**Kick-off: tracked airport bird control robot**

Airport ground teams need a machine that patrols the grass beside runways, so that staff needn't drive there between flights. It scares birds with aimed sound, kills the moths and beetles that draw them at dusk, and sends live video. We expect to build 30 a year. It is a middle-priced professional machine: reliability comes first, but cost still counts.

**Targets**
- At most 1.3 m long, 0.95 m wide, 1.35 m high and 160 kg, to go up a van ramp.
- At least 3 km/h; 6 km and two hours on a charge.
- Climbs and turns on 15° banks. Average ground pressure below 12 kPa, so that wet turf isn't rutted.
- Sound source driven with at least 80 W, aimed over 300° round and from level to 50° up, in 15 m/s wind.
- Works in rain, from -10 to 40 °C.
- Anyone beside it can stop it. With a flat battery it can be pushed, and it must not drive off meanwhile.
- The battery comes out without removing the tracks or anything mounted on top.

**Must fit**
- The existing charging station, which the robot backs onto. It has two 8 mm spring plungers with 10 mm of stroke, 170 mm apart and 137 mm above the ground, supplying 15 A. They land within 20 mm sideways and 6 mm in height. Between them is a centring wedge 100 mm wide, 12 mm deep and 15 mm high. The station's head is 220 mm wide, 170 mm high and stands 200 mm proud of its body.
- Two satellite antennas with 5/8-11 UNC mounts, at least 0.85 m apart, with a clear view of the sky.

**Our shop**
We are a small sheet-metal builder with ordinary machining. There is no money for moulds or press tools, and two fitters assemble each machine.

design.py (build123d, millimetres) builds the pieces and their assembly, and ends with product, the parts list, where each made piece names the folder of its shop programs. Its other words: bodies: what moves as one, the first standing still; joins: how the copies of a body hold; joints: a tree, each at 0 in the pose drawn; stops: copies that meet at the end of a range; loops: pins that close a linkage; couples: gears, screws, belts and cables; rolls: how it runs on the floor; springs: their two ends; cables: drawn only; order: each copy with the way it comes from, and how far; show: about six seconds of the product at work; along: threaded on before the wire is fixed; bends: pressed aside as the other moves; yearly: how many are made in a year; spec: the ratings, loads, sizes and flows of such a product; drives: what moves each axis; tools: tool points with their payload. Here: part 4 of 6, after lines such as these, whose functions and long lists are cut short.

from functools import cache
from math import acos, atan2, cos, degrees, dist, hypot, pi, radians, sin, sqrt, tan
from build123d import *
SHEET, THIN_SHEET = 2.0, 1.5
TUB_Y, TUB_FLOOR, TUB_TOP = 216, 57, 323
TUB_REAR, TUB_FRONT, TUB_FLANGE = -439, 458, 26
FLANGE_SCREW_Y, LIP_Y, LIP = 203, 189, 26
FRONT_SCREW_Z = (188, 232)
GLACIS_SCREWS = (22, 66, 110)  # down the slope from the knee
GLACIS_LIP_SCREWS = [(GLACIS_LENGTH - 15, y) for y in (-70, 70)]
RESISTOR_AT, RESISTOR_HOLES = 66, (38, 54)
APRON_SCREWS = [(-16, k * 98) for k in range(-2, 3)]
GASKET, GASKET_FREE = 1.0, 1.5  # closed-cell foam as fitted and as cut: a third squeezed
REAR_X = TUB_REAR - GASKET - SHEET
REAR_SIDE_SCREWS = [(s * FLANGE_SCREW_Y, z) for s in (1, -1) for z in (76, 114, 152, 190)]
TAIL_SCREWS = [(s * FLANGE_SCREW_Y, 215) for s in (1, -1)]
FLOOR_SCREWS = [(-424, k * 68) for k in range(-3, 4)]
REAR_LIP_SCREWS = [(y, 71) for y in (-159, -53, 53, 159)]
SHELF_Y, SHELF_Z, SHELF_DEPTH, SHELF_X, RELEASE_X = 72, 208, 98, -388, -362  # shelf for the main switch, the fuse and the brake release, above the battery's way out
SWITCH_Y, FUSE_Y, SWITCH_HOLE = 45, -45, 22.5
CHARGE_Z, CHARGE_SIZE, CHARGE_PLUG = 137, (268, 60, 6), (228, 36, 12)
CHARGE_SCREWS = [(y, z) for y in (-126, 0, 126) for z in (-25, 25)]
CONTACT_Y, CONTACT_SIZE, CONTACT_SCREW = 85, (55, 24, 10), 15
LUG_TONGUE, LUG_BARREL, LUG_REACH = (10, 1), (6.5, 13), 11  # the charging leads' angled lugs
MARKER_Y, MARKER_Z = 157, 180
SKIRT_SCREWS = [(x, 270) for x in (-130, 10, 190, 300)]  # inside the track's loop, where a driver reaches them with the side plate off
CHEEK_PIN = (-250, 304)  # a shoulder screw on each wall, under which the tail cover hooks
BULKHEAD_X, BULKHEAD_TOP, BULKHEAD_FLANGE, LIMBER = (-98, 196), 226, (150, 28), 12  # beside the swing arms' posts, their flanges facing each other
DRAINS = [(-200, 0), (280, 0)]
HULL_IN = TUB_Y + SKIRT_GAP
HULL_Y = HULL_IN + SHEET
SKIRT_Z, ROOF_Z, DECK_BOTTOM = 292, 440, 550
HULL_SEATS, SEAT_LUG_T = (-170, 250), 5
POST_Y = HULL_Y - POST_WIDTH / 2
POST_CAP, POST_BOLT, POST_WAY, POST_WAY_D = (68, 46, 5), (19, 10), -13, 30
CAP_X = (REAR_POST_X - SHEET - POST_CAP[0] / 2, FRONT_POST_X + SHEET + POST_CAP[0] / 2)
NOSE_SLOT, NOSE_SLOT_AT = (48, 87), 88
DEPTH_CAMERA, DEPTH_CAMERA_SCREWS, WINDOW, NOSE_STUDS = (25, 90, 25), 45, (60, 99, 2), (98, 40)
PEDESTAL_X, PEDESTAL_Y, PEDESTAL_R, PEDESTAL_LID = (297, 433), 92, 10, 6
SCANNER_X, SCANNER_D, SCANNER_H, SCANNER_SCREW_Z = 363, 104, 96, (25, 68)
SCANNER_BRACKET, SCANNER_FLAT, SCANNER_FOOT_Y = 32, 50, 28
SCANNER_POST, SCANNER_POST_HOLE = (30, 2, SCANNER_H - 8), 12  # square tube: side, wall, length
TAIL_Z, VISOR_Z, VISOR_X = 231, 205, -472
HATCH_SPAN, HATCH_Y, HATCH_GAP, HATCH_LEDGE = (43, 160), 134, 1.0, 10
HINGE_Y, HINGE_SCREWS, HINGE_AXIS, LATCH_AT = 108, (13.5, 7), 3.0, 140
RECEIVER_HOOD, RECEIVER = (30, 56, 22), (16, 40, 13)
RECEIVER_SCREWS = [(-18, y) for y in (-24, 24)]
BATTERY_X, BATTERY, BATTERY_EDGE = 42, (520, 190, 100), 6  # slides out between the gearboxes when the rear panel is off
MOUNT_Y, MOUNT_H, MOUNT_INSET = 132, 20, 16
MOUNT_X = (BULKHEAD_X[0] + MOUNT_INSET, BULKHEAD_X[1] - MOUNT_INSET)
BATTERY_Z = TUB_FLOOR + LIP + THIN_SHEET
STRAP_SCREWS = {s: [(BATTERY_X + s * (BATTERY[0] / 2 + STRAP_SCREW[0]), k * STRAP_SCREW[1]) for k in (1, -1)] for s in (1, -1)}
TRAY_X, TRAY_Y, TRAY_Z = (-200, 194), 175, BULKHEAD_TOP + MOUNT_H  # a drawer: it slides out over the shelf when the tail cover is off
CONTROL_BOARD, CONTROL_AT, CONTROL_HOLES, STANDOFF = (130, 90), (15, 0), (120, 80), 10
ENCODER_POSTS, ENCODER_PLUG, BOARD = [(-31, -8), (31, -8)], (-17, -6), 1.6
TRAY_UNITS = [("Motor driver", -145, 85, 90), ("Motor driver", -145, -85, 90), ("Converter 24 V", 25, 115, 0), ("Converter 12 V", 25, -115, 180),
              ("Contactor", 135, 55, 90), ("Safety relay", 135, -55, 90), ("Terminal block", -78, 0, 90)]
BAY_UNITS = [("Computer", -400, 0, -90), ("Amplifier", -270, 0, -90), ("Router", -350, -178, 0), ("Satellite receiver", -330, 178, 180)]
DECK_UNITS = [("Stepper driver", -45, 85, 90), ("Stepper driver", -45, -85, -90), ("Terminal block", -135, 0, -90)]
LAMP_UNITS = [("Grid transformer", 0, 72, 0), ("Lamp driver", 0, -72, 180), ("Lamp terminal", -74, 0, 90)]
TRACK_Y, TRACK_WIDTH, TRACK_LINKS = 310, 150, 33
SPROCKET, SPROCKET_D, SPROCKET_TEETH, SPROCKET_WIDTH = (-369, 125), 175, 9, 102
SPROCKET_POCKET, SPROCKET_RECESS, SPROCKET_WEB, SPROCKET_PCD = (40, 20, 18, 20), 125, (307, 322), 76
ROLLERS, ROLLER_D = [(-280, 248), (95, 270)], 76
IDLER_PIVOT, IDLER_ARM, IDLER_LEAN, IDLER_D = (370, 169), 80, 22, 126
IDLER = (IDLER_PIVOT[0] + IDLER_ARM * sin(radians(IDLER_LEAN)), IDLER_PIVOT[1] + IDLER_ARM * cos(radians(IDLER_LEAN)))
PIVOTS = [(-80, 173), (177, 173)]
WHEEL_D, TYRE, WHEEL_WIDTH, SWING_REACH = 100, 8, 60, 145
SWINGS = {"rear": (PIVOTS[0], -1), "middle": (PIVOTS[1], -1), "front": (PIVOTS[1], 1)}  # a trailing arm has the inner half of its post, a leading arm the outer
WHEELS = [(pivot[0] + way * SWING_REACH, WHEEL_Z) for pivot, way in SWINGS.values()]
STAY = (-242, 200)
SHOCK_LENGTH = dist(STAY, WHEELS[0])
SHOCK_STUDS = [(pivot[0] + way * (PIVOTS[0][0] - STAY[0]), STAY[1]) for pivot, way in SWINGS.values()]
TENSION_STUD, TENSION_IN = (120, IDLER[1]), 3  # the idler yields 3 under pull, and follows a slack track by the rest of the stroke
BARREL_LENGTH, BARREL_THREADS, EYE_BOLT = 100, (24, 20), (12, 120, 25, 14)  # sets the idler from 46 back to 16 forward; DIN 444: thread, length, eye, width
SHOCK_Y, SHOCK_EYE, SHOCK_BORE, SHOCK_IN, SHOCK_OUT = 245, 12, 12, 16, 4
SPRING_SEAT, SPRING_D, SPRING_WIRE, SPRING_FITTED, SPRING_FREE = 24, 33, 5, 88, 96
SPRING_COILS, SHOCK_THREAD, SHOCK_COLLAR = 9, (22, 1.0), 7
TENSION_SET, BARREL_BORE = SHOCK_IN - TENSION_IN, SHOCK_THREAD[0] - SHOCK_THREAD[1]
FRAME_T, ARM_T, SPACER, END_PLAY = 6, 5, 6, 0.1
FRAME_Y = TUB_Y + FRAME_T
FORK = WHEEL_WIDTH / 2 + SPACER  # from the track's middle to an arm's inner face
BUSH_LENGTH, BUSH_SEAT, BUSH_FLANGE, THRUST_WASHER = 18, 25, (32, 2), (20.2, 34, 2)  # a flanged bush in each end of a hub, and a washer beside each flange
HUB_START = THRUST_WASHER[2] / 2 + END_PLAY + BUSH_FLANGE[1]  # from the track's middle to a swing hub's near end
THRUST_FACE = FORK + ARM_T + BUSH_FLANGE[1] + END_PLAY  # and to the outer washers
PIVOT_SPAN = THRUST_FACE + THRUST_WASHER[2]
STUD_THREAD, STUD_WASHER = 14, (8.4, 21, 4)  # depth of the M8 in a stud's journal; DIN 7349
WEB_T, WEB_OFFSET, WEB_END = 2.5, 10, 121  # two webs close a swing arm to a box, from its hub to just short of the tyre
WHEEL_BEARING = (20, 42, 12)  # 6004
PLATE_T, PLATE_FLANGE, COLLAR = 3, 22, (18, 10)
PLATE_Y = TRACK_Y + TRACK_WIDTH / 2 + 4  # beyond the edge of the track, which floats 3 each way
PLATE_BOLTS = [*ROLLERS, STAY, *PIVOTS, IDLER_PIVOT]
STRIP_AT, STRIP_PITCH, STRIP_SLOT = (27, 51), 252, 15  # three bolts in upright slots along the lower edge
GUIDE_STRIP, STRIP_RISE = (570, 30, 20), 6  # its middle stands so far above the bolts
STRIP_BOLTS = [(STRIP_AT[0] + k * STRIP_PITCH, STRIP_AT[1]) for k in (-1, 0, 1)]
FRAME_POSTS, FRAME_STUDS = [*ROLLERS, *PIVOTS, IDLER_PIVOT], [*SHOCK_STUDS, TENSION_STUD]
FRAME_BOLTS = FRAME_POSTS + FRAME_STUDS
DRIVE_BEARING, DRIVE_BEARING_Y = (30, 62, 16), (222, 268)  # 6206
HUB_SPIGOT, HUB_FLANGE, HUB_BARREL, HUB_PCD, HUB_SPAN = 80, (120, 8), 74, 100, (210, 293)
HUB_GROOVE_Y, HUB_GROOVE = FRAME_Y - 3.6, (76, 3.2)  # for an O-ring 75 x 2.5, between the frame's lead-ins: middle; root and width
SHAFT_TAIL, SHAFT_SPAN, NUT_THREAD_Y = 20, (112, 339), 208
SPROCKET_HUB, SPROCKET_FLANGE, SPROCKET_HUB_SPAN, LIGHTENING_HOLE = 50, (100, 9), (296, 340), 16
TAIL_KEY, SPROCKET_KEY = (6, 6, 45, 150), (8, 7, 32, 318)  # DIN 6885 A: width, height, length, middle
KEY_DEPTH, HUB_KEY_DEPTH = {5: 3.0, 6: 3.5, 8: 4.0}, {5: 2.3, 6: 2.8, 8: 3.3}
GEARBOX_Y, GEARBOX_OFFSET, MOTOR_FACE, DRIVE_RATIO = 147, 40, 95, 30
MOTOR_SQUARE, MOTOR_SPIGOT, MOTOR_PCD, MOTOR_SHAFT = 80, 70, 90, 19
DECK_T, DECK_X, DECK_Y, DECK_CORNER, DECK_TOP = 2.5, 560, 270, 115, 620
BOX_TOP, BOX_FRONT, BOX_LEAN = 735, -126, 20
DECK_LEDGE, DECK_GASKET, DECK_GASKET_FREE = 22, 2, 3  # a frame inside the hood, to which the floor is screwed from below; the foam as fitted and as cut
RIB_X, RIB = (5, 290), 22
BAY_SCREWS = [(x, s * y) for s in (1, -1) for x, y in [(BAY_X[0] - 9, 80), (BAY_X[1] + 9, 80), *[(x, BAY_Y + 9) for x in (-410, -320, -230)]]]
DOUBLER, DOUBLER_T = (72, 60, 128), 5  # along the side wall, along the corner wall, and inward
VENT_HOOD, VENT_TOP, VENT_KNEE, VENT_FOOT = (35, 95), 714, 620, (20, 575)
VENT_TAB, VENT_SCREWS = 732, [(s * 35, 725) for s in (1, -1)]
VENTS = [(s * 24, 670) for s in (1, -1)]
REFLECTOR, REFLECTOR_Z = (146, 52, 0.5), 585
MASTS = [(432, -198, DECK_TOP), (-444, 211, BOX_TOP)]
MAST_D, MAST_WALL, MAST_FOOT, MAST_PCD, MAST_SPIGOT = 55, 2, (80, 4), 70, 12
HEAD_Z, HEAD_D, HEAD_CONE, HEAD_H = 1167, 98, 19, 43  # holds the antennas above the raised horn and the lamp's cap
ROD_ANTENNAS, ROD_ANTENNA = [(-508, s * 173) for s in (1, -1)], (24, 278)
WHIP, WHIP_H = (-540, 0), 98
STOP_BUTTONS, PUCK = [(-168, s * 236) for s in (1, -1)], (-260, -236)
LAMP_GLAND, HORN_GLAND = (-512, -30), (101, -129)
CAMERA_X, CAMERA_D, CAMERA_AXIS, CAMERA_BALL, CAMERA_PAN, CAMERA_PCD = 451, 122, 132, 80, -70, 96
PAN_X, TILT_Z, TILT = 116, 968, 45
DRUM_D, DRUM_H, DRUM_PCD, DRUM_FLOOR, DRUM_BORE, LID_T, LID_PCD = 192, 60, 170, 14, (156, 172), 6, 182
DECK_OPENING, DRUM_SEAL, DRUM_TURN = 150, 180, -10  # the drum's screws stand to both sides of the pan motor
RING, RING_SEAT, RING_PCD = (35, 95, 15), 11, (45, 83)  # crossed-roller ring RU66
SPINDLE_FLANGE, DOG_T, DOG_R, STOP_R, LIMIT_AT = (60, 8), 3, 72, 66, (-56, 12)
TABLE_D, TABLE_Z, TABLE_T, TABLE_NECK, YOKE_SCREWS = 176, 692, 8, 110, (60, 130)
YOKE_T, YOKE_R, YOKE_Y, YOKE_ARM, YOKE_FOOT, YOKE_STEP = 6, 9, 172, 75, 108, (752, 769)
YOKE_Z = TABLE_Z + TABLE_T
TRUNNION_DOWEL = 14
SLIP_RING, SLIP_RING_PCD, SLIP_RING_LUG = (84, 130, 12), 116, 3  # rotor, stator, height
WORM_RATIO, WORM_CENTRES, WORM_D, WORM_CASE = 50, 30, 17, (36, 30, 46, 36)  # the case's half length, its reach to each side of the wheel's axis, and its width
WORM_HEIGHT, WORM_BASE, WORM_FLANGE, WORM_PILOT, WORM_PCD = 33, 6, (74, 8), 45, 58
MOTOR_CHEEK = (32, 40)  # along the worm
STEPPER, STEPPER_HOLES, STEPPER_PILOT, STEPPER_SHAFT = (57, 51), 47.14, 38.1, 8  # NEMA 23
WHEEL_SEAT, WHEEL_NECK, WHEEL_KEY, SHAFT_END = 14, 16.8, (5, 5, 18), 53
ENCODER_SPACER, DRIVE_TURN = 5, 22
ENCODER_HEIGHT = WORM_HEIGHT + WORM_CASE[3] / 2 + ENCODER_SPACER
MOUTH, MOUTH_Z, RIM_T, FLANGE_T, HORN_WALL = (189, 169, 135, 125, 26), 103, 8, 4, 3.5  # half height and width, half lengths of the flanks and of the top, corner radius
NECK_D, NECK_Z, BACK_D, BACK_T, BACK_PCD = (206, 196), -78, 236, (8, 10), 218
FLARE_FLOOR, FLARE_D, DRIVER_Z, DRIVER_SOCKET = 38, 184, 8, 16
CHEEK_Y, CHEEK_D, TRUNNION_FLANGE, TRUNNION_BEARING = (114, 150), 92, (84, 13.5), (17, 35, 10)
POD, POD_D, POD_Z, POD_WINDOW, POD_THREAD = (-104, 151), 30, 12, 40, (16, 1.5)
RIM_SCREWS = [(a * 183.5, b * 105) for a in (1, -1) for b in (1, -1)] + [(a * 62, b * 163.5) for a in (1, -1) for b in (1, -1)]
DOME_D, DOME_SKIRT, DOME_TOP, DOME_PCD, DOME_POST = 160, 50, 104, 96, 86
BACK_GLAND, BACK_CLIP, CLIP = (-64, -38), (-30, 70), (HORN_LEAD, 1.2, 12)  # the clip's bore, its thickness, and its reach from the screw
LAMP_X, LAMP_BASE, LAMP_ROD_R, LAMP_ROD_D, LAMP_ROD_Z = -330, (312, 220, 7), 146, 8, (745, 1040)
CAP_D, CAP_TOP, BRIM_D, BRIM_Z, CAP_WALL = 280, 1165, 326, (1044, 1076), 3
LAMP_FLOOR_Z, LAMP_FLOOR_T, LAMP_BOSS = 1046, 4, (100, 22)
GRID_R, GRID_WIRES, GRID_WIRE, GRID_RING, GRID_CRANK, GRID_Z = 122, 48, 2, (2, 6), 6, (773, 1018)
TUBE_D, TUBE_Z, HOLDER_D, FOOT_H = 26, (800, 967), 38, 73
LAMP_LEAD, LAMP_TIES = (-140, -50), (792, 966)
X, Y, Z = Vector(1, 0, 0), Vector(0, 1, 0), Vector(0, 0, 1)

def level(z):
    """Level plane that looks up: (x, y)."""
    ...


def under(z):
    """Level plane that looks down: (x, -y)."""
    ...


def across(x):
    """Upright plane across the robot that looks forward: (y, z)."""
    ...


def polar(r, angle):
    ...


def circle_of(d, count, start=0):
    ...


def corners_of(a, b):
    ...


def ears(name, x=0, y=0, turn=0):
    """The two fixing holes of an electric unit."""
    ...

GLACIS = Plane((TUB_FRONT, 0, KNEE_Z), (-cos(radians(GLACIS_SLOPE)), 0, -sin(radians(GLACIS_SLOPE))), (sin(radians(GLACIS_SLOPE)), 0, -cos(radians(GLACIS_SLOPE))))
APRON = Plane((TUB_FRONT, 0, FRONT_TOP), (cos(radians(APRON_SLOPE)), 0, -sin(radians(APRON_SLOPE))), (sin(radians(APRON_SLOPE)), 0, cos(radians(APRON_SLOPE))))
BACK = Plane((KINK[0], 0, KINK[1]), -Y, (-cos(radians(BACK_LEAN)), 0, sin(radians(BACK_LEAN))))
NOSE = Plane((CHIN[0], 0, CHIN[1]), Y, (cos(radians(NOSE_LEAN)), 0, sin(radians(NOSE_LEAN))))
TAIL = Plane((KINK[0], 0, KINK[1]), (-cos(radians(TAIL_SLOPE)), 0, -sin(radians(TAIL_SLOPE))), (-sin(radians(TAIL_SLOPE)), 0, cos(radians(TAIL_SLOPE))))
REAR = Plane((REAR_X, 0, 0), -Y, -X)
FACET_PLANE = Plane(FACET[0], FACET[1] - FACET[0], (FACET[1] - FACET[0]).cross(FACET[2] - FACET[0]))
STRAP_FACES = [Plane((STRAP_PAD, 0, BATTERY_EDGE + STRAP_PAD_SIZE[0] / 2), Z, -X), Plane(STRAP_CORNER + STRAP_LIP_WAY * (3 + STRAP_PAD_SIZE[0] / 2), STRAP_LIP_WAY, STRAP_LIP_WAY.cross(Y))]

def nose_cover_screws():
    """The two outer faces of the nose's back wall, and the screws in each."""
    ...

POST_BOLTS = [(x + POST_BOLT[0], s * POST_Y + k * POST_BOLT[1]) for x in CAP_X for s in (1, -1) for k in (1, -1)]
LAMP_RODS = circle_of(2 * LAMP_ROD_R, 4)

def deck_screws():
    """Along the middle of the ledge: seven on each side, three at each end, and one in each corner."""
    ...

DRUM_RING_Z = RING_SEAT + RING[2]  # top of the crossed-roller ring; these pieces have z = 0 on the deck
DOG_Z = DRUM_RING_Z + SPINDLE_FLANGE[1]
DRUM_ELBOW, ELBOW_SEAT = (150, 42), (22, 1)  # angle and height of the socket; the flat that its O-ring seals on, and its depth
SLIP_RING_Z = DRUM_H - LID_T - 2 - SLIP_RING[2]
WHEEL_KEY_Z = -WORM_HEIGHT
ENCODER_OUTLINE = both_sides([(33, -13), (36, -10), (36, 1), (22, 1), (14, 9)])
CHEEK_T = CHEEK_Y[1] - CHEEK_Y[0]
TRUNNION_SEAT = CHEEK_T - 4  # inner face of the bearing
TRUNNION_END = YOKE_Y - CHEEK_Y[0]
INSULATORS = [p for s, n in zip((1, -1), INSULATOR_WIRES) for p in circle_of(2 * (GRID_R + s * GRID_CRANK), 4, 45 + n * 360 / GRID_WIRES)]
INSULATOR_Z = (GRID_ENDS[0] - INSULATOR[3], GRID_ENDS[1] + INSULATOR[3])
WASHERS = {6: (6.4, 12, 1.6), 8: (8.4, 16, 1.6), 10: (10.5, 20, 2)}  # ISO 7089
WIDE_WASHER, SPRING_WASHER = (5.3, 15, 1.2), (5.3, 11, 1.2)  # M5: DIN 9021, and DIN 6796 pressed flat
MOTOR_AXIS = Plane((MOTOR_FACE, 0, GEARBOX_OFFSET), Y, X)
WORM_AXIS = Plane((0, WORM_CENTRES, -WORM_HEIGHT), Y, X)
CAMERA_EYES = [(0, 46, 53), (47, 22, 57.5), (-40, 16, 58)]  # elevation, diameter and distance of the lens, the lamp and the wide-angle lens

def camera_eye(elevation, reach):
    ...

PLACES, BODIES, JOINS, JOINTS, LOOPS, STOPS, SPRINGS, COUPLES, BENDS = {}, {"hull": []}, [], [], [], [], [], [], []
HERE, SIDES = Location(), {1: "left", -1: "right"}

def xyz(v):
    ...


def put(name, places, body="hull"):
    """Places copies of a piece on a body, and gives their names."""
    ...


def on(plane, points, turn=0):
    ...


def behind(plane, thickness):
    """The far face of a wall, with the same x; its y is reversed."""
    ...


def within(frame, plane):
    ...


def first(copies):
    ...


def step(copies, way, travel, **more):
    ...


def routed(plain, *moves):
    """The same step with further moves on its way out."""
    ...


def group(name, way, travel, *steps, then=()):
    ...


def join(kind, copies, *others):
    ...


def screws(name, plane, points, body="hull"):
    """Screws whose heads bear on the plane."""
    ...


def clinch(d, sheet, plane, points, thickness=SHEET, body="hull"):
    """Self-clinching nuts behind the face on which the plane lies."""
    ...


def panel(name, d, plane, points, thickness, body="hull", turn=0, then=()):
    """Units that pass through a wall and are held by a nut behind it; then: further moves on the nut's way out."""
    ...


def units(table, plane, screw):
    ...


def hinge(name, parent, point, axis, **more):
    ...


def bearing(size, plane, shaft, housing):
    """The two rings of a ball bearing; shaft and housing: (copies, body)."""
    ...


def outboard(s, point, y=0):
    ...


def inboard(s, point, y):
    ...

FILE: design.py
def build_tub():
    floor, tray, rim = put("Tub floor", HERE), put("Battery tray", HERE), put("Tub rim", HERE)
    walls = {s: put(f"Tub side {name}", HERE) for s, name in SIDES.items()}
    webs = [put("Bulkhead", Location((x, 0, 0), (0, 0, turn))) for x, turn in zip(BULKHEAD_X, (0, 180))]
    rail, shelf, rear = put("Rear rail", HERE), level(SHELF_Z), Plane((TUB_REAR, 0, 0), -Y, -X)
    join("weld", floor + rail + rim + webs[0] + webs[1], *walls.values())  # MIG seams
    join("weld", floor, tray, *webs)
    join("weld", tray, *webs)
    inside = [first(tray), clinch(6, tray, level(BATTERY_Z), STRAP_SCREWS[1] + STRAP_SCREWS[-1], THIN_SHEET)]
    for web, x, way in zip(webs, MOUNT_X, (-X, X)):
        inside += [routed(step(web, -Z, 10), way * 400), clinch(6, web, level(BULKHEAD_TOP), [(x, s * MOUNT_Y) for s in SIDES], THIN_SHEET)]
    steps = [first(floor), clinch(4, floor, under(TUB_FLOOR), FLOOR_SCREWS), clinch(5, floor, rear, REAR_LIP_SCREWS), clinch(5, floor, GLACIS, GLACIS_LIP_SCREWS),
             *group("bulkheads", Z, 60, *inside)]
    for s, side in SIDES.items():
        face, pin = outboard(s, (0, 0), TUB_Y), outboard(s, CHEEK_PIN, TUB_Y)
        steps += group(f"{side} tub wall", Y * s, 40, first(walls[s]),
                       step(join("press", put("Standoff M5x3", on(face.offset(-SHEET), [(x, -s * z) for x, z in SKIRT_SCREWS])), walls[s]), -Y * s, 5),
                       clinch(6, walls[s], pin, [(0, 0)]), clinch(5, walls[s], rear, [p for p in REAR_SIDE_SCREWS + TAIL_SCREWS if p[0] * s < 0]),
                       clinch(5, walls[s], across(TUB_FRONT), [(s * FLANGE_SCREW_Y, z) for z in FRONT_SCREW_Z]),
                       clinch(5, walls[s], GLACIS, [(u, s * FLANGE_SCREW_Y * GLACIS.y_dir.Y) for u in GLACIS_SCREWS]))
    steps += [*group("rear rail", Z, 60, first(rail), step(join("weld", put("Switch shelf", HERE), rail), X, 20)),
              *group("rim", Z, 60, first(rim), clinch(5, rim, APRON, APRON_SCREWS, THIN_SHEET)),
              *[step(put("Cheek pin", outboard(s, CHEEK_PIN, TUB_Y)), Y * s, 10) for s in SIDES]]
    return steps + [*panel("Drain valve", 12, under(TUB_FLOOR), DRAINS, SHEET), *panel("Main switch", 22, shelf, [(SHELF_X, SWITCH_Y)], THIN_SHEET),
                    *panel("Main fuse", 22, shelf, [(SHELF_X, FUSE_Y)], THIN_SHEET), *panel("Brake release", 22, shelf, [(RELEASE_X, 0)], THIN_SHEET)]


POSTS = {}


def build_frame(s):
    out, inside = Y * s, inboard(s, (0, 0), TUB_Y - SHEET)
    steps = [step(put("Track frame", Pos(0, s * (TUB_Y + FRAME_T / 2), 0)), out, 20)]
    for name, points in (("Roller post", ROLLERS), ("Pivot post", [*PIVOTS, IDLER_PIVOT]), ("Shock stud", SHOCK_STUDS), ("Tension stud", [TENSION_STUD])):
        POSTS.update({(s, p): put(name, outboard(s, p)) for p in points})
    steps.append(step([POSTS[s, p][0] for p in FRAME_BOLTS], out, 20))
    for screw, points, way in (("Cap screw M10x25", FRAME_POSTS, X * -850), ("Cap screw M10x16", FRAME_STUDS, Z * 150)):
        spots = [(x, s * z) for x, z in points]
        steps += [routed(step(put(name, on(inside.offset(lift), spots)), -out, 60), way) for name, lift in (("Washer M10", 0), (screw, WASHERS[10][2]))]
    return steps


def key_on(plane, d, key):
    """The place of a key in the seat on the +x side of a shaft along the plane's normal."""
    return Plane(plane.from_local_coords((d / 2 - KEY_DEPTH[key[0]], 0, key[3])), plane.z_dir, plane.x_dir)


def build_drive(s):
    side, out, axis = SIDES[s], Y * s, outboard(s, SPROCKET)
    body, rotor, middle = f"{side} track", f"{side} motor", Location((SPROCKET[0], s * GEARBOX_Y, SPROCKET[1]))
    motor = within(middle, MOTOR_AXIS)
    case, wheel, pinion = put(f"Gearbox {side}", middle), put("Gearbox wheel", axis.offset(GEARBOX_Y), body), put("Gearbox pinion", motor, rotor)
    parts = [put(name, motor, rotor if name == "Drive rotor" else "hull")[0] for name in ("Drive stator", "Drive rotor", "Drive brake", "Drive encoder")]
    steps = group(f"{side} gear motor", -out, 4, first(case + wheel + pinion), step(parts, X, 45), screws("Cap screw M5x20", motor.offset(8), circle_of(MOTOR_PCD, 4, 45)),
                  then=[Z * 40, out * -20, Z * 74, X * 175, Z * 200])  # in through the rim, and back between its cross bar and the bulkhead
    hub, shaft = put("Drive hub", axis), put("Drive shaft", axis, body)
    rings = [bearing("6206", axis.offset(y), (shaft, body), (hub, "hull")) for y in DRIVE_BEARING_Y]
    seal = join("press", put("Shaft seal", axis.offset(DRIVE_BEARING_Y[1] + DRIVE_BEARING[2] + 1.5)), hub)
    keys = [put(name, key_on(axis, d, key), body) for name, d, key in (("Key 6x6x45", SHAFT_TAIL, TAIL_KEY), ("Key 8x7x32", DRIVE_BEARING[0], SPROCKET_KEY))]
    steps += group(f"{side} drive hub", out, 120, first(hub), step(rings[1], out, 40), step(seal, out, 15), step(shaft, out, 200),
                   step(put("Shaft sleeve", axis.offset(DRIVE_BEARING_Y[0] + DRIVE_BEARING[2]), body), -out, 170), step(rings[0], -out, 140),
                   step(put("Shaft nut", behind(axis.offset(DRIVE_BEARING_Y[0]), 0), body), -out, 120), step(keys[0] + keys[1], X, 15),
                   step(join("press", put("Hub O-ring", axis.offset(HUB_GROOVE_Y)), hub), -out, 120))  # the O-ring is stretched into its groove
    steps.append(screws("Cap screw M8x25", axis.offset(FRAME_Y + HUB_FLANGE[1]), circle_of(HUB_PCD, 4, 45)))
    hinge(body, "hull", axis.offset(TRACK_Y).origin, Y)
    hinge(rotor, "hull", motor.origin, X)
    COUPLES.append({"follows": rotor, "drive": body, "ratio": -DRIVE_RATIO, "between": pinion + wheel, "unit": True})
    return steps


def build_ends():
    front = GLACIS.offset(SHEET)
    steps = group("front plate", X, 60, first(put("Front plate", HERE)), step(put("Braking resistor", on(behind(GLACIS, 0), [(RESISTOR_AT, 0)])), -GLACIS.z_dir, 30),
                  screws("Button screw M5x8", front, [(RESISTOR_AT + u, v) for u, v in corners_of(*RESISTOR_HOLES)]))
    steps += [screws("Button screw M5x8", across(TUB_FRONT + SHEET), [(s * FLANGE_SCREW_Y, z) for s in SIDES for z in FRONT_SCREW_Z]),
              screws("Button screw M5x8", front, [(u, s * FLANGE_SCREW_Y) for s in SIDES for u in GLACIS_SCREWS] + GLACIS_LIP_SCREWS),
              screws("Button screw M5x8", APRON.offset(SHEET), APRON_SCREWS)]
    block = Plane(REAR.from_local_coords((0, CHARGE_Z)), REAR.x_dir, REAR.z_dir)
    sheet, pads, back = put("Rear panel", HERE), [(s * CONTACT_Y, 0) for s in SIDES], behind(block, CHARGE_PLUG[2])
    fixings = [(u + v, 0) for u, _ in pads for v in (CONTACT_SCREW, -CONTACT_SCREW)]
    steps += [step(put("Rear gasket", REAR.offset(-SHEET - (GASKET + GASKET_FREE) / 2)), -X, 20)]
    steps += group("rear panel", -X, 40, first(sheet), clinch(4, sheet, block, CHARGE_SCREWS),
                   *group("charging block", -X, 40, first(put("Charge block", block)), step(put("Charge contact", on(block.offset(CHARGE_SIZE[2] - CONTACT_SIZE[2]), pads)), -X, 25),
                          step(put("Wide washer M5", on(back, fixings)), X, 10), screws("Button screw M5x12", back.offset(WIDE_WASHER[2]), fixings),
                          step(put("Cable lug", on(back, pads)), X, 10), step(put("Spring washer M5", on(back.offset(LUG_TONGUE[1]), pads)), X, 15),
                          screws("Button screw M5x12", back.offset(LUG_TONGUE[1] + SPRING_WASHER[2]), pads)),
                   screws("Button screw M4x10", block.offset(CHARGE_SIZE[2]), CHARGE_SCREWS),
                   *panel("Marker lamp", 12, REAR, [(s * MARKER_Y, MARKER_Z) for s in SIDES], SHEET))
    return steps + [screws("Button screw M5x10", REAR, REAR_SIDE_SCREWS + REAR_LIP_SCREWS), screws("Button screw M4x8", under(TUB_FLOOR - SHEET), FLOOR_SCREWS)]


def build_strap(name, s):
    """The strap at the pack's front (1) or rear end."""
    end = Plane((BATTERY_X + s * BATTERY[0] / 2, 0, BATTERY_Z), X * s, Z)
    strap, faces = put("Battery strap", end), [within(end, face) for face in STRAP_FACES]
    return [*group(name, Z, 260, first(strap), *[step(join("glue", put("Strap pad", face), strap), face.z_dir, 20) for face in faces]),
            screws("Button screw M6x10", level(BATTERY_Z + SHEET), STRAP_SCREWS[s])]


def build_electrics():
    rear, front = [[(x, s * MOUNT_Y) for s in SIDES] for x in MOUNT_X]
    steps = [*build_strap("front strap", 1), step(put("Battery", Pos(BATTERY_X, 0, BATTERY_Z)), -X, 760), *build_strap("rear strap", -1),
             step(put("Rubber mount", on(level(BULKHEAD_TOP), rear + front)), Z, 15), step(put("Tray pin", on(level(TRAY_Z), front)), Z, 10)]
    tray, top = put("Board tray", HERE), level(TRAY_Z + DECK_T)
    holes = [(CONTROL_AT[0] + x, CONTROL_AT[1] + y) for x, y in corners_of(*CONTROL_HOLES)]
    steps += group("board tray", -X, 650, first(tray), clinch(4, tray, top, [p for unit in TRAY_UNITS for p in ears(*unit)], DECK_T),
                   step(join("press", put("Standoff", on(level(TRAY_Z), holes)), tray), -Z, 15), *units(TRAY_UNITS, top, "Button screw M4x8"),
                   step(put("Control board", Pos(*CONTROL_AT, TRAY_Z + STANDOFF)), Z, 70), screws("Button screw M3x6", level(TRAY_Z + STANDOFF + BOARD), holes))
    return steps + [screws("Button screw M6x10", top, rear)]


def build_shell():
    sides = {s: put("Hull side", Pos(0, s * (HULL_IN + SHEET / 2), 0)) for s in SIDES}
    roof, back, front, bonnet, nose, ledge = [put(name, HERE) for name in ("Hull roof", "Hull back", "Hull front", "Bonnet", "Nose", "Hull ledge")]
    middle, half = (ROOF_Z + DECK_BOTTOM) / 2, FACET_PLANE.offset(SHEET / 2 * (1 if FACET_PLANE.z_dir.Z > 0 else -1))
    image = lambda v: Vector(v.X, -v.Y, v.Z)
    facets = {1: put("Bonnet facet", half), -1: put("Bonnet facet", Plane(image(half.origin), image(half.x_dir), -image(half.z_dir)))}
    steps = [first(roof), step(back, -X, 30), step(front, X, 30), step(bonnet, Z, 30)]
    join("weld", back + front, roof)  # TIG, ground flush
    join("weld", bonnet, front)
    for s, side in SIDES.items():
        posts = [put(f"Rear post {side}", HERE), put("Front post", Location((0, 0, middle), (90 - 90 * s, 0, 0)))]
        caps = [put("Post cap", Pos(x, s * POST_Y, DECK_BOTTOM)) for x in CAP_X]
        join("weld", sides[s], roof, back, front, *posts, *caps, facets[s], nose)
        join("weld", facets[s], bonnet)
        for channel, cap, wall in zip(posts, caps, (back, front)):
            join("weld", channel, roof, cap, wall)
        steps += [step(posts[0] + posts[1], Y * s, 70), step(sides[s], Y * s, 30), step(facets[s], Z, 30),
                  step(join("weld", put("Seat lug", [Location((x, s * HULL_IN, TUB_TOP), (0, 0, 90 + 90 * s)) for x in HULL_SEATS]), sides[s], ledge), -Y * s, 20)]
        for k, (x, cap) in enumerate(zip(CAP_X, caps)):
            nuts = [(x + POST_BOLT[0], s * POST_Y + v) for v in (POST_BOLT[1], -POST_BOLT[1])]
            steps += group(f"{side} post cap {k + 1}", Z, 20, first(cap), clinch(6, cap, level(DECK_BOTTOM), nuts, POST_CAP[2]))
    inside = Plane(NOSE.from_local_coords((0, NOSE_SLOT_AT, -SHEET)), -NOSE.x_dir, -NOSE.z_dir)
    wall, shut, lid, studs = put("Pedestal wall", HERE), put("Pedestal back", HERE), put("Pedestal lid", HERE), corners_of(*NOSE_STUDS)
    bracket = put("Scanner bracket", Pos(SCANNER_X, 0, ROOF_Z))
    tubes = {s: put("Scanner post", Pos(SCANNER_X, s * (SCANNER_FLAT + DECK_T + SCANNER_POST[0] / 2), ROOF_Z)) for s in SIDES}
    join("weld", nose, bonnet)
    join("weld", ledge, back, nose, *sides.values())
    join("weld", wall + shut, bonnet, lid)
    join("weld", wall, shut)
    join("weld", bracket, *tubes.values())
    feet, deep = [(SCANNER_X, s * SCANNER_FOOT_Y) for s in SIDES], WINDOW[2] + 1 + DEPTH_CAMERA[2]
    steps += [*group("hull ledge", -Z, 100, first(ledge), *[clinch(4, ledge, face, points) for face, points in nose_cover_screws()]),
              *group("nose", X, 80, first(nose), step(join("press", put("Clinch stud", on(inside.offset(-SHEET), studs)), nose), NOSE.z_dir, 15)),
              step(wall, Z, 30), step(shut, Z, 30), *group("pedestal lid", Z, 100, first(lid), clinch(5, lid, level(ROOF_Z), feet, PEDESTAL_LID))]
    steps += [routed(step(join("glue", put("Nose window", inside), nose), inside.z_dir, 80), Z * -200),
              *group("depth camera", inside.z_dir, 80, first(put("Depth camera bracket", inside)), step(put("Depth camera", inside.offset(deep - DEPTH_CAMERA[2])), NOSE.z_dir, 40),
                     screws("Button screw M3x6", inside.offset(deep + SHEET), [(0, s * DEPTH_CAMERA_SCREWS / 2) for s in SIDES]), then=[Z * -200]),
              routed(step(put("Nut M3", on(inside.offset(SHEET), studs)), inside.z_dir, 80), Z * -200),
              routed(step(put("Nose cover", HERE), -X, 20), Z * -200), *[routed(screws("Button screw M4x8", face.offset(SHEET), points), Z * -200) for face, points in nose_cover_screws()],
              step(put("Scanner grommet", Pos(SCANNER_X, 0, ROOF_Z)), Z, 10), *group("scanner bracket", Z, 20, first(bracket), *[step(tubes[s], Y * s, 20) for s in SIDES]),
              screws("Button screw M5x12", level(ROOF_Z + DECK_T), feet),
              step(put("Scanner", Pos(SCANNER_X, 0, ROOF_Z)), Z, 110),
              *[screws("Button screw M5x8", outboard(s, (SCANNER_X, ROOF_Z), SCANNER_FLAT + DECK_T), [(0, -s * z) for z in SCANNER_SCREW_Z]) for s in SIDES]]
    return [step(join("glue", put("Skirt gasket", HERE), ["Tub rim-1"]), Z, 10), *group("upper hull", Z, 260, *steps),
            *[screws("Button screw M5x8", outboard(s, (0, 0), HULL_Y), [(x, -s * z) for x, z in SKIRT_SCREWS]) for s in SIDES]]

def build_tail():
    cover, frame, ledge = put("Tail cover", HERE), put("Hatch frame", TAIL.offset(-2 * SHEET)), put("Hatch ledge", TAIL.offset(-3 * SHEET))
    cheeks = {s: put("Tail cheek", Pos(0, s * (HULL_IN + SHEET / 2), 0)) for s in SIDES}
    join("weld", cover, frame, *cheeks.values())
    join("weld", frame, ledge)
    pin, up, leaf = HATCH_SPAN[0] + HATCH_GAP / 2, TAIL.z_dir, TAIL.offset(1.5)
    pins, hood = on(TAIL.offset(HINGE_AXIS), [(pin, s * HINGE_Y) for s in SIDES]), Plane((REAR_X, 0, VISOR_Z))
    hatch, fixed, moving = put("Hatch", TAIL, "hatch"), put("Hinge frame leaf", pins), put("Hinge hatch leaf", pins, "hatch")
    holes = lambda way: [(pin + way * HINGE_SCREWS[0], s * HINGE_Y + v * HINGE_SCREWS[1]) for s in SIDES for v in (1, -1)]
    shade = put("Receiver hood", hood)
    eye = join("glue", put("Docking receiver", Plane(hood.origin + Vector(RECEIVER[0] + 2 - RECEIVER_HOOD[0], 0, RECEIVER_HOOD[2] / 2 + 2), Y, -X)), shade)
    latch = put("Latch barrel", on(TAIL, [(LATCH_AT, 0)]), "hatch") + put("Latch cam", on(TAIL, [(LATCH_AT, 0)]), "hatch latch")
    hinge("hatch", "hull", TAIL.from_local_coords((pin, 0, HINGE_AXIS)), Y, range=[0, 140], holds_by=[fixed[0], moving[0]], after={"hatch latch": 90})
    hinge("hatch latch", "hatch", TAIL.from_local_coords((LATCH_AT, 0)), up, range=[0, 90], holds_by=latch)
    steps = group("tail cover", -X, 220, first(cover), step(frame, -up, 20), step(ledge, -up, 20), *[step(cheeks[s], Y * s, 20) for s in SIDES], clinch(3, cover, TAIL, holes(-1)),
                  step(join("glue", put("Hatch seal", TAIL.offset(-2 * SHEET)), ledge), up, 20),
                  *group("hatch", up, 20, first(hatch), clinch(3, hatch, TAIL, holes(1), body="hatch")),
                  step(latch, -up, 20), step(put("Panel nut M12", on(TAIL, [(LATCH_AT, 0)]), "hatch"), up, 15),
                  step([fixed[0], moving[0]], up, 20), step([fixed[1], moving[1]], up, 20),
                  screws("Button screw M3x6", leaf, holes(-1)), screws("Button screw M3x6", leaf, holes(1), "hatch"),
                  step(put("Grommet", on(REAR, [(0, VISOR_Z + RECEIVER_HOOD[2] / 2 + 2)])), -X, 10), step(shade, -X, 40), step(eye, -X, 25), screws("Tapping screw 2.9x9.5", behind(hood, SHEET), RECEIVER_SCREWS))
    return [step(join("glue", put("Tail seal", HERE), ["Tub rim-1"]), up, 10), *steps, screws("Button screw M5x10", REAR, TAIL_SCREWS)]


def build_wheel(name, piece, s, point, carrier, way):
    """A wheel on its axle, with a bearing and a spacer at each end."""
    axis = outboard(s, point, TRACK_Y)
    hub, axle = put(piece, axis, name), put("Wheel axle", axis, carrier)
    steps = [first(hub), step(axle, Y * s, 80)]
    if piece == "Road wheel":
        steps.append(step(join("glue", put("Tyre", axis, name), hub), Y * s, 80))
    for end in (axis, behind(axis, 0)):
        steps += [step(bearing("6004", end.offset(WHEEL_WIDTH / 2 - WHEEL_BEARING[2]), (axle, carrier), (hub, name)), end.z_dir, 25),
                  step(put("Wheel spacer", end.offset(WHEEL_WIDTH / 2), carrier), end.z_dir, 10)]
    hinge(name, carrier, axis.origin, Y)
    return group(name, way, 90, *steps)


def build_fork(name, s, pivot, point, lane):
    """Two plates welded to a hub, boxed by two webs in a swing arm, and its bushes. lane: the inner (-1) or outer (1) half of the post, or all of it (0)."""
    middle, along, way = Vector(pivot[0], s * TRACK_Y, pivot[1]), Vector(point[0] - pivot[0], 0, point[1] - pivot[1]).normalized(), Y * s * (lane or 1)
    at = lambda offset: Plane(middle + way * offset, along, along.cross(way))
    hub = put("Swing hub" if lane else "Idler hub", Plane(middle + way * (FORK + ARM_T), X, -way), name)
    near = put("Swing plate" if lane else "Idler arm", at(FORK + ARM_T / 2), name)
    far = put("Cranked plate", at(HUB_START + ARM_T / 2), name) if lane else put("Idler arm", at(-FORK - ARM_T / 2), name)
    join("weld", hub, near, far)  # TIG, in a jig
    webs = [step(join("weld", put("Swing web", at(0).offset(k * (WEB_OFFSET + WEB_T / 2)), name), hub, near, far), at(0).z_dir * k, 30) for k in (1, -1) if lane]
    ends = [(FORK + ARM_T, way), (HUB_START if lane else -FORK - ARM_T, -way)]
    bushes = [step(join("press", put("Pivot bush", Plane(middle + way * offset, X, -out), name), hub), out, 25) for offset, out in ends]
    return [first(hub), step(near, way, 15), step(far, -way, 15), *webs, *bushes], along


def build_strut(name, top, eye, tensions):
    """A coil-over shock absorber from the stud to the axle, or the tensioner: a sprung damper on a barrel and an eye bolt. Gives its steps, its two halves and its stroke."""
    way, barrel, rod, sunk = (eye - top).normalized(), f"{name} damper", f"{name} rod", TENSION_SET if tensions else 0
    line = Plane(top, Y.cross(way), way)
    axis = line.offset((eye - top).length - SHOCK_LENGTH)
    seat, stroke = axis.offset(SPRING_SEAT + sunk), [sunk - SHOCK_IN, sunk + SHOCK_OUT]
    if tensions:
        halves, spring = put("Damper body", axis.offset(sunk), barrel) + put("Damper rod", axis, rod), put("Tension spring", seat)
        closing = [step(put("Tension barrel", seat.offset(-BARREL_LENGTH), barrel), -way, 40),
                   *group(f"{name} eye bolt", -way, 50, first(put("Eye bolt", line, barrel)), step(put("Thin nut M12", behind(seat, BARREL_LENGTH), barrel), way, 50))]
    else:
        halves, spring = put("Shock body", axis, barrel) + put("Shock rod", axis, rod), put("Shock spring", seat)
        closing = [step(put("Spring collar", seat.offset(-SHOCK_COLLAR), barrel), -way, 40)]
    hinge(barrel, "hull", top, Y)
    JOINTS.append({"name": rod, "type": "slide", "on": barrel, "moves": rod, "at": xyz(axis.offset(60).origin), "axis": xyz(way), "range": stroke})
    LOOPS.append({"between": [rod, name], "at": xyz(eye), "axis": xyz(Y)})
    SPRINGS.append({"copy": spring[0], "from": [barrel, xyz(seat.origin)], "to": [rod, xyz(axis.offset(SPRING_SEAT + SPRING_FITTED).origin)]})
    return [first(halves), step(spring, -way, 130), *closing], halves, stroke


def build_swing(name, wheel, s, pivot, point, stud, lane):
    """A fork on its post, the wheel in it, and the strut from the wheel's axle to its stud."""
    out, face, tensions = Y * s, FORK + ARM_T, stud == TENSION_STUD
    outer, inner, reach = outboard(s, point, TRACK_Y + face), inboard(s, point, TRACK_Y - face), TRACK_Y - face - SHOCK_Y + SHOCK_EYE / 2 + 0.2
    middle, top, eye = [Vector(p[0], s * SHOCK_Y, p[1]) for p in (pivot, stud, point)]
    hinge(name, "hull", outboard(s, pivot, TRACK_Y + lane * PIVOT_SPAN / 2).origin, Y * (1 if (eye - middle).cross(top - middle).Y > 0 else -1))
    joint, (steps, along) = JOINTS[-1], build_fork(name, s, pivot, point, lane)
    steps += build_wheel(wheel, "Idler" if tensions else "Road wheel", s, point, name, along)
    if tensions:
        steps += [step(put("Idler guide", outer, name), out, 10), screws("Cap screw M8x55", outer.offset(PLATE_Y + PLATE_T - TRACK_Y - face - 8), [(0, 0)], name)]
    else:
        steps.append(screws("Cap screw M8x20", outer, [(0, 0)], name))
    strut, halves, stroke = build_strut(name, top, eye, tensions)
    steps += [step(put("Shock pin", inner, name), -out, 10), *group(f"{name} strut", -out, 30, *strut),
              step(put("Washer M8", inner.offset(reach), name), -out, 10), screws("Cap screw M8x55", inner.offset(reach + WASHERS[8][2]), [(0, 0)], name)]
    a, b, c = dist(pivot, stud), dist(pivot, point), dist(stud, point)
    opening = lambda length: degrees(acos((a * a + b * b - length * length) / (2 * a * b)))
    joint["range"] = [round(opening(c) - opening(c + end), 2) for end in stroke[::-1]]
    STOPS.extend({"joint": name, "at": angle, "between": halves} for angle in joint["range"])
    end = outboard(s, stud, SHOCK_Y + (EYE_BOLT[3] if tensions else SHOCK_EYE) / 2 + 0.2)
    if stud == STAY:
        keep = [screws("Set screw M8x30", end.offset(18), [(0, 0)]), step(put("Stay", outboard(s, stud)), out, 25)]
    else:
        keep = [step(put("Thick washer M8", end), out, 20), screws("Cap screw M8x16", end.offset(STUD_WASHER[2]), [(0, 0)])]
    washer = lambda offset: step(put("Thrust washer", outboard(s, pivot, TRACK_Y + offset)), out, 130)
    before, after = [washer(-PIVOT_SPAN)] if lane < 1 else [], washer(-THRUST_WASHER[2] / 2 if lane < 0 else THRUST_FACE)
    return [*before, *group(name, out, 190, *steps), after, *keep]


def build_running_gear(s):
    side, out, steps = SIDES[s], Y * s, []
    for (place, (pivot, way)), point, stud in zip(SWINGS.items(), WHEELS, SHOCK_STUDS):
        steps += build_swing(f"{side} {place} arm", f"{side} {place} wheel", s, pivot, point, stud, way)
    steps += build_swing(f"{side} idler arm", f"{side} idler", s, IDLER_PIVOT, IDLER, TENSION_STUD, 0)
    sleeves = put("Pivot sleeve", [outboard(s, pivot, TRACK_Y + PIVOT_SPAN) for pivot in (PIVOTS[1], IDLER_PIVOT)])
    steps.append(step(sleeves + put("Long sleeve", outboard(s, PIVOTS[0], TRACK_Y + THRUST_WASHER[2] / 2)), out, 90))
    for end, point in zip(("rear", "front"), ROLLERS):
        name, axis = f"{side} {end} roller", outboard(s, point, TRACK_Y)
        roller, gap = put("Top roller", axis, name), WHEEL_WIDTH / 2 - WHEEL_BEARING[2]
        rings = [bearing("6004", plane.offset(gap), (POSTS[s, point], "hull"), (roller, name)) for plane in (behind(axis, 0), axis)]
        steps += group(name, out, 120, first(roller), step(rings[0], -out, 20), step(put("Distance tube", axis.offset(-gap)), out, 60), step(rings[1], out, 20))
        steps.append(step(put("Roller sleeve", axis.offset(WHEEL_WIDTH / 2)), out, 50))
        hinge(name, "hull", axis.origin, Y)
    body, axis = f"{side} track", outboard(s, SPROCKET)
    sprocket, web = put("Sprocket", axis, body), behind(axis.offset(SPROCKET_WEB[0]), 0)
    steps += group(f"{side} sprocket", out, 100, first(sprocket), step(put("Sprocket hub", axis, body), out, 70),
                   step(put("Washer M8", on(web, circle_of(SPROCKET_PCD, 6, 30)), body), -out, 60), screws("Button screw M8x25", web.offset(WASHERS[8][2]), circle_of(SPROCKET_PCD, 6, 30), body))
    steps += [step(put("End washer", axis.offset(SPROCKET_HUB_SPAN[1]), body), out, 30), screws("Cap screw M10x25", axis.offset(SPROCKET_HUB_SPAN[1] + 6), [(0, 0)], body)]
    track, face, bolts = put("Track", Pos(0, s * TRACK_Y, 0)), outboard(s, (0, 0), PLATE_Y + PLATE_T), [(x, -s * z) for x, z in PLATE_BOLTS]
    for joint in [j["name"] for j in JOINTS if j["name"].startswith(side) and j["name"].endswith(("wheel", "idler", "roller"))]:
        wheel = next(copy for copy in BODIES[joint][::-1] if copy.startswith(("Tyre", "Idler", "Top roller")))
        COUPLES.append({"follows": joint, "drive": body, "between": [wheel] + sprocket, "belt": track[0]})
        if not wheel.startswith("Top roller"):
            BENDS.append([track[0], wheel])
    lower = [(x, -s * z) for x, z in STRIP_BOLTS]
    steps.append({"put": track, "in_place": "wound"})  # endless: with the tension barrel screwed right back it is 50 slack, and is worked over one wheel after the other
    steps += group(f"{side} side plate", out, 40, first(put(f"Side plate {side}", HERE)),
                   step(put("Guide strip", Pos(STRIP_AT[0], s * (PLATE_Y - GUIDE_STRIP[2] / 2), STRIP_AT[1] + STRIP_RISE)), -out, 30),
                   step(put("Bolt collar", on(face, lower)), out, 10), screws("Cap screw M8x30", face.offset(COLLAR[1]), lower))
    return steps + [step(put("Bolt collar", on(face, bolts)), out, 10), screws("Cap screw M10x35", face.offset(COLLAR[1]), bolts)]


def build_head_drive(frame, shaft_frame, shaft, fixed, turning, rotor, joint):
    """Gives the steps of the gearbox with its motor and encoder, which is built on the bench, and those of the shaft's key and magnet."""
    axis, up = within(frame, WORM_AXIS), frame.z_dir
    case, wheel, worm = put("Head gearbox", frame, fixed), put("Head gearbox wheel", shaft_frame, turning), put("Head gearbox worm", axis, rotor)
    face, board = axis.offset(MOTOR_CHEEK[1]), frame.offset(-ENCODER_HEIGHT - BOARD)
    stepper = put("Stepper case", Plane(face.origin, Y, face.z_dir), fixed) + put("Stepper rotor", face, rotor)
    drive = [first(case + wheel + worm), step(stepper, axis.z_dir, 24), screws("Cap screw M4x12", face.offset(5), corners_of(STEPPER_HOLES, STEPPER_HOLES), fixed),
             step(put("Board spacer", on(board.offset(BOARD), ENCODER_POSTS), fixed), -up, 10), step(put("Encoder board", board, fixed), -up, 15),
             screws("Button screw M3x12", behind(board, 0), [(u, -v) for u, v in ENCODER_POSTS], fixed)]
    key = [step(put("Key 5x5x18", key_on(shaft_frame, WHEEL_SEAT, (*WHEEL_KEY, WHEEL_KEY_Z)), turning), shaft_frame.x_dir, 8),
           step(join("glue", put("Encoder magnet", shaft_frame.offset(-SHAFT_END), turning), shaft), -up, 8)]
    hinge(rotor, fixed, axis.origin, axis.z_dir)
    COUPLES.append({"follows": rotor, "drive": joint, "ratio": WORM_RATIO, "between": worm + wheel, "unit": True})
    return drive, key


ELBOW = Plane((PAN_X, 0, DECK_TOP + DRUM_ELBOW[1]), polar(1, DRUM_ELBOW[0] + 90), polar(1, DRUM_ELBOW[0])).offset(DRUM_D / 2 - ELBOW_SEAT[1])


def build_pan():
    deck, body = Plane((PAN_X, 0, DECK_TOP)), "horn pan"
    hinge(body, "hull", deck.origin, Z, range=[-170, 170])
    drum, spindle, table, slip = put("Pan drum", deck), put("Pan spindle", deck, body), put("Turntable", deck, body), deck.offset(SLIP_RING_Z)
    drive, key = build_head_drive(deck, deck, spindle, "hull", body, "pan motor", body)
    steps = group("pan head", Z, 1, first(drum), step(join("glue", put("Drum gasket", deck), drum), -Z, 10),
                  *group("pan drive", -Z, 30, *drive), screws("Cap screw M5x12", deck.offset(RING_SEAT - 6), circle_of(WORM_PCD, 4, 45)),
                  step(put("Roller ring outer", deck.offset(RING_SEAT)) + put("Roller ring inner", deck.offset(RING_SEAT), body), Z, 60),
                  screws("Cap screw M4x25", deck.offset(DRUM_RING_Z), circle_of(RING_PCD[1], 8, 22.5)), *group("pan spindle", Z, 120, first(spindle), *key),
                  step(put("Limit dog", deck.offset(DOG_Z), body), Z, 40),
                  step(put("Pan buffer", on(deck.offset(DRUM_FLOOR), [(-STOP_R, 0)])) + put("Limit switch", on(deck.offset(DRUM_FLOOR), [(LIMIT_AT[0], s * LIMIT_AT[1]) for s in SIDES])), Z, 60),
                  step(put("Elbow plug", ELBOW), ELBOW.z_dir, 15),
                  *group("drum lid", Z, 30, first(put("Drum lid", deck)), step(put("Slip ring stator", slip) + put("Slip ring rotor", slip, body), -Z, 20),
                         screws("Button screw M3x16", behind(slip, 0), circle_of(SLIP_RING_PCD, 3))),
                  screws("Button screw M4x10", deck.offset(DRUM_H - 2.5), circle_of(LID_PCD, 6)),
                  *group("turntable", Z, 40, first(table), step(put("V-ring", deck.offset(DRUM_H), body), -Z, 40)),
                  screws("Cap screw M4x50", deck.offset(DOG_Z + DOG_T + 25), circle_of(RING_PCD[0], 8, 22.5), body),
                  then=[Vector(-30, -16), Z * 90])  # lowered beside its place, so that the motor passes the deck's opening
    return steps + [screws("Button screw M6x12", behind(deck, DECK_T), circle_of(DRUM_PCD, 6, -DRUM_TURN)), step(put("Yoke", Pos(PAN_X, 0, 0), body), Z, 20),
                    screws("Cap screw M6x14", Plane((PAN_X, 0, YOKE_Z + YOKE_T)), corners_of(*YOKE_SCREWS), body), step(put("Gland M16", Pos(PAN_X, 0, YOKE_Z + YOKE_T), body), Z, 15)]


HORN = Plane(Location((PAN_X, 0, TILT_Z), (0, 90 - TILT, 0)))
CHEEKS = {s: Plane((PAN_X, s * CHEEK_Y[0], TILT_Z), HORN.x_dir.rotate(Axis.Y, -DRIVE_TURN), Y * s) for s in SIDES}


def build_horn():
    yoke, body, ahead = "horn pan", "horn tilt", HORN.z_dir
    hinge(body, yoke, HORN.origin, -Y, range=[-10 - TILT, 60 - TILT])
    shell, dome = put("Horn shell", HORN, body), put("Horn dome", HORN, body)
    steps, fixing = [first(shell)], []
    for s, side in SIDES.items():
        cheek, fixed = CHEEKS[s], Plane(CHEEKS[s].origin, -Z, Y * s)
        housing, shaft = put("Trunnion housing", cheek, body), put("Drive trunnion" if s > 0 else "Plain trunnion", fixed, yoke)
        drive, key = build_head_drive(cheek, fixed, shaft, body, yoke, "tilt motor", body) if s > 0 else ([], [])
        steps += group(f"{side} trunnion", Y * s, 110, first(housing), step(bearing("6003", cheek.offset(TRUNNION_SEAT), (shaft, yoke), (housing, body)), Y * s, 25),
                       step(join("press", put("Trunnion seal", cheek.offset(TRUNNION_SEAT + TRUNNION_BEARING[2] + 0.5), body), housing), Y * s, 15), step(shaft, Y * s, 120), *key)
        steps += group("tilt drive", -Y, 60, *drive, then=[ahead * 200]) if drive else [step(put("Trunnion ring", cheek, body), Y, 20)]
        steps.append(screws("Cap screw M5x50", cheek.offset(CHEEK_T + TRUNNION_FLANGE[1] - 5), circle_of(WORM_PCD, 4, 45), body))
        arm = fixed.offset(TRUNNION_END)
        fixing += [step(join("press", put("Dowel pin", on(arm.offset(-6), [(TRUNNION_DOWEL, 0)]), yoke), shaft), Y * s, 20), step(put("Trunnion cap", arm.offset(YOKE_T), yoke), Y * s, 10),
                   screws("Black screw M10x25", arm.offset(YOKE_T + 6), [(0, 0)], yoke)]
    pods, back, clip = behind(HORN.offset(POD_Z), 0), behind(HORN.offset(NECK_Z - sum(BACK_T)), 0), [(BACK_CLIP[0], -BACK_CLIP[1])]
    steps += [step(put("Horn plug", on(pods, [(POD[0], -POD[1])]), body) + put("Horn microphone", on(pods, [POD]), body), -ahead, 20),
              *group("flare", ahead, 170, first(put("Horn flare", HORN, body)), step(put("Horn driver", behind(HORN.offset(DRIVER_Z), 0), body), -ahead, 25),
                     *group("dome", ahead, 70, first(dome), step(join("glue", put("Horn bell", HORN, body), dome), -ahead, 60)),
                     screws("Tapping screw 2.9x16", HORN.offset(DOME_POST + 7), circle_of(DOME_PCD, 4), body)),
              screws("Tapping screw 2.9x9.5", behind(HORN.offset(MOUTH_Z - RIM_T), FLANGE_T), RIM_SCREWS, body),
              *group("horn back", -ahead, 30, first(put("Horn back", HORN, body)), *panel("Gland M12", 12, back, [(BACK_GLAND[0], -BACK_GLAND[1])], 4, body)),
              screws("Tapping screw 2.9x13", back.offset(-4), circle_of(BACK_PCD, 6), body),
              step(put("Cable clip", on(back, clip), body), -ahead, 10), screws("Tapping screw 2.9x9.5", back.offset(2 * CLIP[1]), clip, body)]
    return group("horn", Z, 260, *steps) + fixing


def build_lamp():
    axis = Pos(LAMP_X, 0, 0)
    at = lambda z: Plane((LAMP_X, 0, z))
    steps = [first(put("Lamp base", axis)), step(put("Tube foot", axis), Z, 20), screws("Tapping screw 2.9x13", behind(at(BOX_TOP + 3), 0), [(-7, 0), (7, 0)]),
             step(put("Grid insulator", on(at(INSULATOR_Z[0]), INSULATORS)), Z, 15)]
    for k, name in enumerate(("Outer grid ring", "Inner grid ring")):  # the two poles, their wires alternating; spot welded
        rings = [put(name, at(z)) for z in GRID_Z]
        wires = put("Grid wire", [axis * Rot(0, 0, 45 + n * 360 / GRID_WIRES) * Location((GRID_R, 0, 0), (0, 0, 180 * k)) for n in range(k, GRID_WIRES, 2)])
        join("weld", wires, *rings)
        steps += group(name.lower(), Z, 290, first(wires), step(rings[0], -Z, 10), step(rings[1], Z, 10))
    steps += [step(put("Lamp rod", on(at(0), LAMP_RODS)), Z, 30), step(put("Grid insulator", on(behind(at(INSULATOR_Z[1]), 0), [(u, -v) for u, v in INSULATORS])), Z, 15)]
    low, top = LAMP_FLOOR_Z - LAMP_BOSS[1], LAMP_FLOOR_Z + LAMP_FLOOR_T
    floor, lamp = put("Lamp floor", axis), put("Lamp holder", behind(at(low), 0)) + put("Lamp tube", behind(at(TUBE_Z[1]), 0))
    steps += group("lamp head", Z, 260, first(floor), step(lamp, -Z, 20), routed(step(put("Holder nut", at(low + LAMP_FLOOR_T)), Z, 9), Y * 25, Z * 140),
                   step(join("press", put("Insert M5", at(CAP_TOP - CAP_WALL)), floor), Z, 15), *units(LAMP_UNITS, at(top + 8), "Tapping screw 2.9x9.5"))  # the insert is heat-set
    steps += [screws("Button screw M5x20", at(top), LAMP_RODS), step(put("Lamp cap", axis), Z, 130), screws("Button screw M5x12", at(CAP_TOP), [(0, 0)]),
              {"put": join("tie", put("Cable tie", [Pos(LAMP_X - LAMP_ROD_R, 0, z) for z in LAMP_TIES]), ["Lamp rod-3"]), "in_place": "tied"}]
    ceiling = behind(at(BOX_TOP), DECK_T)
    return group("lamp", Z, 40, *steps) + [step(put("Sealing washer", on(ceiling, LAMP_RODS)), -Z, 10), screws("Button screw M5x20", ceiling.offset(1), LAMP_RODS)]


def build_camera():
    deck = Plane(Location((CAMERA_X, 0, DECK_TOP), (0, 0, CAMERA_PAN)))
    ball = deck.offset(CAMERA_AXIS)
    hinge("camera pan", "hull", deck.origin, Z)
    hinge("camera tilt", "camera pan", ball.origin, -deck.y_dir, range=[-15, 90])
    parts = put("Camera base", Pos(CAMERA_X, 0, DECK_TOP)) + put("Camera body", deck, "camera pan") + put("Camera ball", ball, "camera tilt")
    for name, (elevation, _, reach) in zip(("Camera window", "Camera light", "Camera wide window"), CAMERA_EYES):
        parts += put(name, within(ball, camera_eye(elevation, reach)), "camera tilt")
    return [step(parts, Z, 20), screws("Button screw M5x10", behind(Plane((CAMERA_X, 0, DECK_TOP)), DECK_T), circle_of(CAMERA_PCD, 4, 45))]


def build_deck():
    floor, top = put("Deck floor", HERE), level(DECK_BOTTOM + DECK_T)
    steps = group("deck floor", Z, 30, first(floor), clinch(4, floor, top, [p for unit in DECK_UNITS for p in ears(*unit)], DECK_T), clinch(5, floor, under(DECK_BOTTOM), BAY_SCREWS, DECK_T))
    steps += [step(put("Washer M6", on(top, POST_BOLTS)), Z, 10), screws("Button screw M6x14", top.offset(WASHERS[6][2]), POST_BOLTS), *units(DECK_UNITS, top, "Button screw M4x8")]
    lid, walls = put("Deck top", HERE), {s: put(f"Deck wall {side}", HERE) for s, side in SIDES.items()}
    ribs, vent = put("Deck rib", [Pos(x, 0, DECK_TOP - DECK_T) for x in RIB_X]), put("Vent hood", Pos(-DECK_X, 0, 0))
    cheeks = {s: put("Vent cheek", Pos(-DECK_X, s * (VENT_HOOD[1] - DECK_T) / 2, 0)) for s in SIDES}
    join("weld", lid, ribs, *walls.values())  # TIG, ground flush
    join("weld", walls[1], walls[-1])
    join("weld", vent, *cheeks.values())
    high, low, rear = level(BOX_TOP), level(DECK_TOP), Plane((-DECK_X, 0, 0), -Y, -X)
    hood = [first(lid), step(ribs, -Z, 30), *[step(walls[s], Y * s, 60) for s in SIDES]]
    ledge = join("weld", put("Deck ledge", top.offset(DECK_GASKET)), *walls.values())
    stops = join("press", put("Standoff M5x4", on(behind(top.offset(DECK_GASKET + SHEET), 0), deck_screws())), ledge)
    doublers = [join("weld", put(f"{end} doubler", Pos(x, y, z - DECK_T)), lid, walls[1 if y > 0 else -1]) for (x, y, z), end in zip(MASTS, ("Front", "Rear"))]
    past_ledge = [X * 60, Z * -200]
    hood += [step(doublers[0] + doublers[1], -Z, 190), *[clinch(4, walls[-s], rear, [point], DECK_T) for s, point in zip(SIDES, VENT_SCREWS)],
             *group("deck ledge", -Z, 20, first(ledge), step(stops, Z, 10)), *panel("Pressure vent", 12, rear, VENTS, DECK_T, then=past_ledge),
             *group("vent hood", -X, 30, first(vent), *[step(cheeks[s], Y * s, 10) for s in SIDES]), screws("Button screw M4x8", rear.offset(DECK_T), VENT_SCREWS)]
    for (x, y, z), name, doubler in zip(MASTS, ("Front mast", "Rear mast"), doublers):
        base, head = Plane((x, y, z)), Plane((x, y, HEAD_Z))
        tube, foot, top_piece = put(name, base.offset(MAST_FOOT[1])), put("Mast foot", base), put("Mast head", head)
        join("weld", tube, foot, top_piece)
        hood += [clinch(4, doubler, base, circle_of(MAST_PCD, 4), DECK_T + DOUBLER_T), step(put("Mast gasket", base), Z, 10),
                 *group(name.lower(), Z, 20, first(tube), step(foot, -Z, 20), step(top_piece, Z, 20), step(put("Antenna base", head.offset(HEAD_H)) + put("Antenna dome", head.offset(HEAD_H)), Z, 25)),
                 *[routed(screws("Button screw M4x16", base.offset(MAST_FOOT[1]), [p]), Z * 140, Vector(*p)) for p in circle_of(MAST_PCD, 4)]]
    hood += [*panel("Rod antenna", 16, high, ROD_ANTENNAS, DECK_T, then=past_ledge), *panel("Whip antenna", 12, high, [WHIP], DECK_T, then=past_ledge),
             *panel("Gland M12", 12, high, [LAMP_GLAND], DECK_T), *panel("Gland M16", 16, low, [HORN_GLAND], DECK_T)]
    for base, cap, d, point in (*[("Stop button collar", "Stop button head", 22, p) for p in STOP_BUTTONS], ("Weather sensor", "Weather sensor dome", 16, PUCK)):
        unit, nut = panel(base, d, high, [point], DECK_T, then=[Y * -point[1] / 4, Z * -200])
        hood += [{**unit, "put": unit["put"] + put(cap, on(high, [point]))}, nut]
    corner = Vector(1, -1, 0).normalized()
    for face in (Plane((DECK_X, 6 + REFLECTOR[0] / 2, REFLECTOR_Z), Y, X), Plane((DECK_X - DECK_CORNER / 2, DECK_CORNER / 2 - DECK_Y, REFLECTOR_Z), Z.cross(corner), corner)):
        hood.append(step(join("glue", put("Reflector", face), walls[1 if face.origin.Y > 0 else -1]), face.z_dir, 10))
    hood += [*build_pan(), *build_horn(), *build_lamp(), *build_camera()]
    hood.append(step(join("glue", put("Deck gasket", top.offset(DECK_GASKET - DECK_GASKET_FREE)), ledge), -Z, 10))
    steps += [*group("deck hood", Z, 90, *hood), *[routed(screws("Button screw M5x8", under(DECK_BOTTOM), [(x, y) for x, y in deck_screws() if (y < 0) == (s > 0)]), Y * s * 450) for s in SIDES]]
    bed = level(DECK_BOTTOM - GASKET)
    tray = put("Equipment tray", bed)
    steps += group("equipment tray", -BACK.y_dir, 72, first(tray), clinch(4, tray, bed, [p for unit in BAY_UNITS for p in ears(*unit)], DECK_T),
                   step(join("glue", put("Tray gasket", bed), tray), Z, 10), *units(BAY_UNITS, bed, "Button screw M4x8"), then=[X * -420])
    return steps + [screws("Button screw M5x10", behind(bed, DECK_T), BAY_SCREWS)]


ORDER = [*build_tub(), *build_frame(1), *build_frame(-1), *build_drive(1), *build_drive(-1), *build_electrics(), *build_ends(), *build_shell(),
         *build_running_gear(1), *build_running_gear(-1), *build_deck(), *build_tail()]


# ================================================================ cables
CABLES = []
ENCODER_MOUTH = Vector(ENCODER_PLUG[0], ENCODER_OUTLINE[0][1], -ENCODER_HEIGHT - BOARD - 1.6)  # its plug goes in from the board's edge
RED_WIRE, BLACK_WIRE, ORANGE_WIRE, GREY_WIRE, BLUE_WIRE, PALE_WIRE = "red rubber", "black rubber", "#e0701a rubber", "grey rubber", "#2a56a8 rubber", "#d9e4d6 rubber"
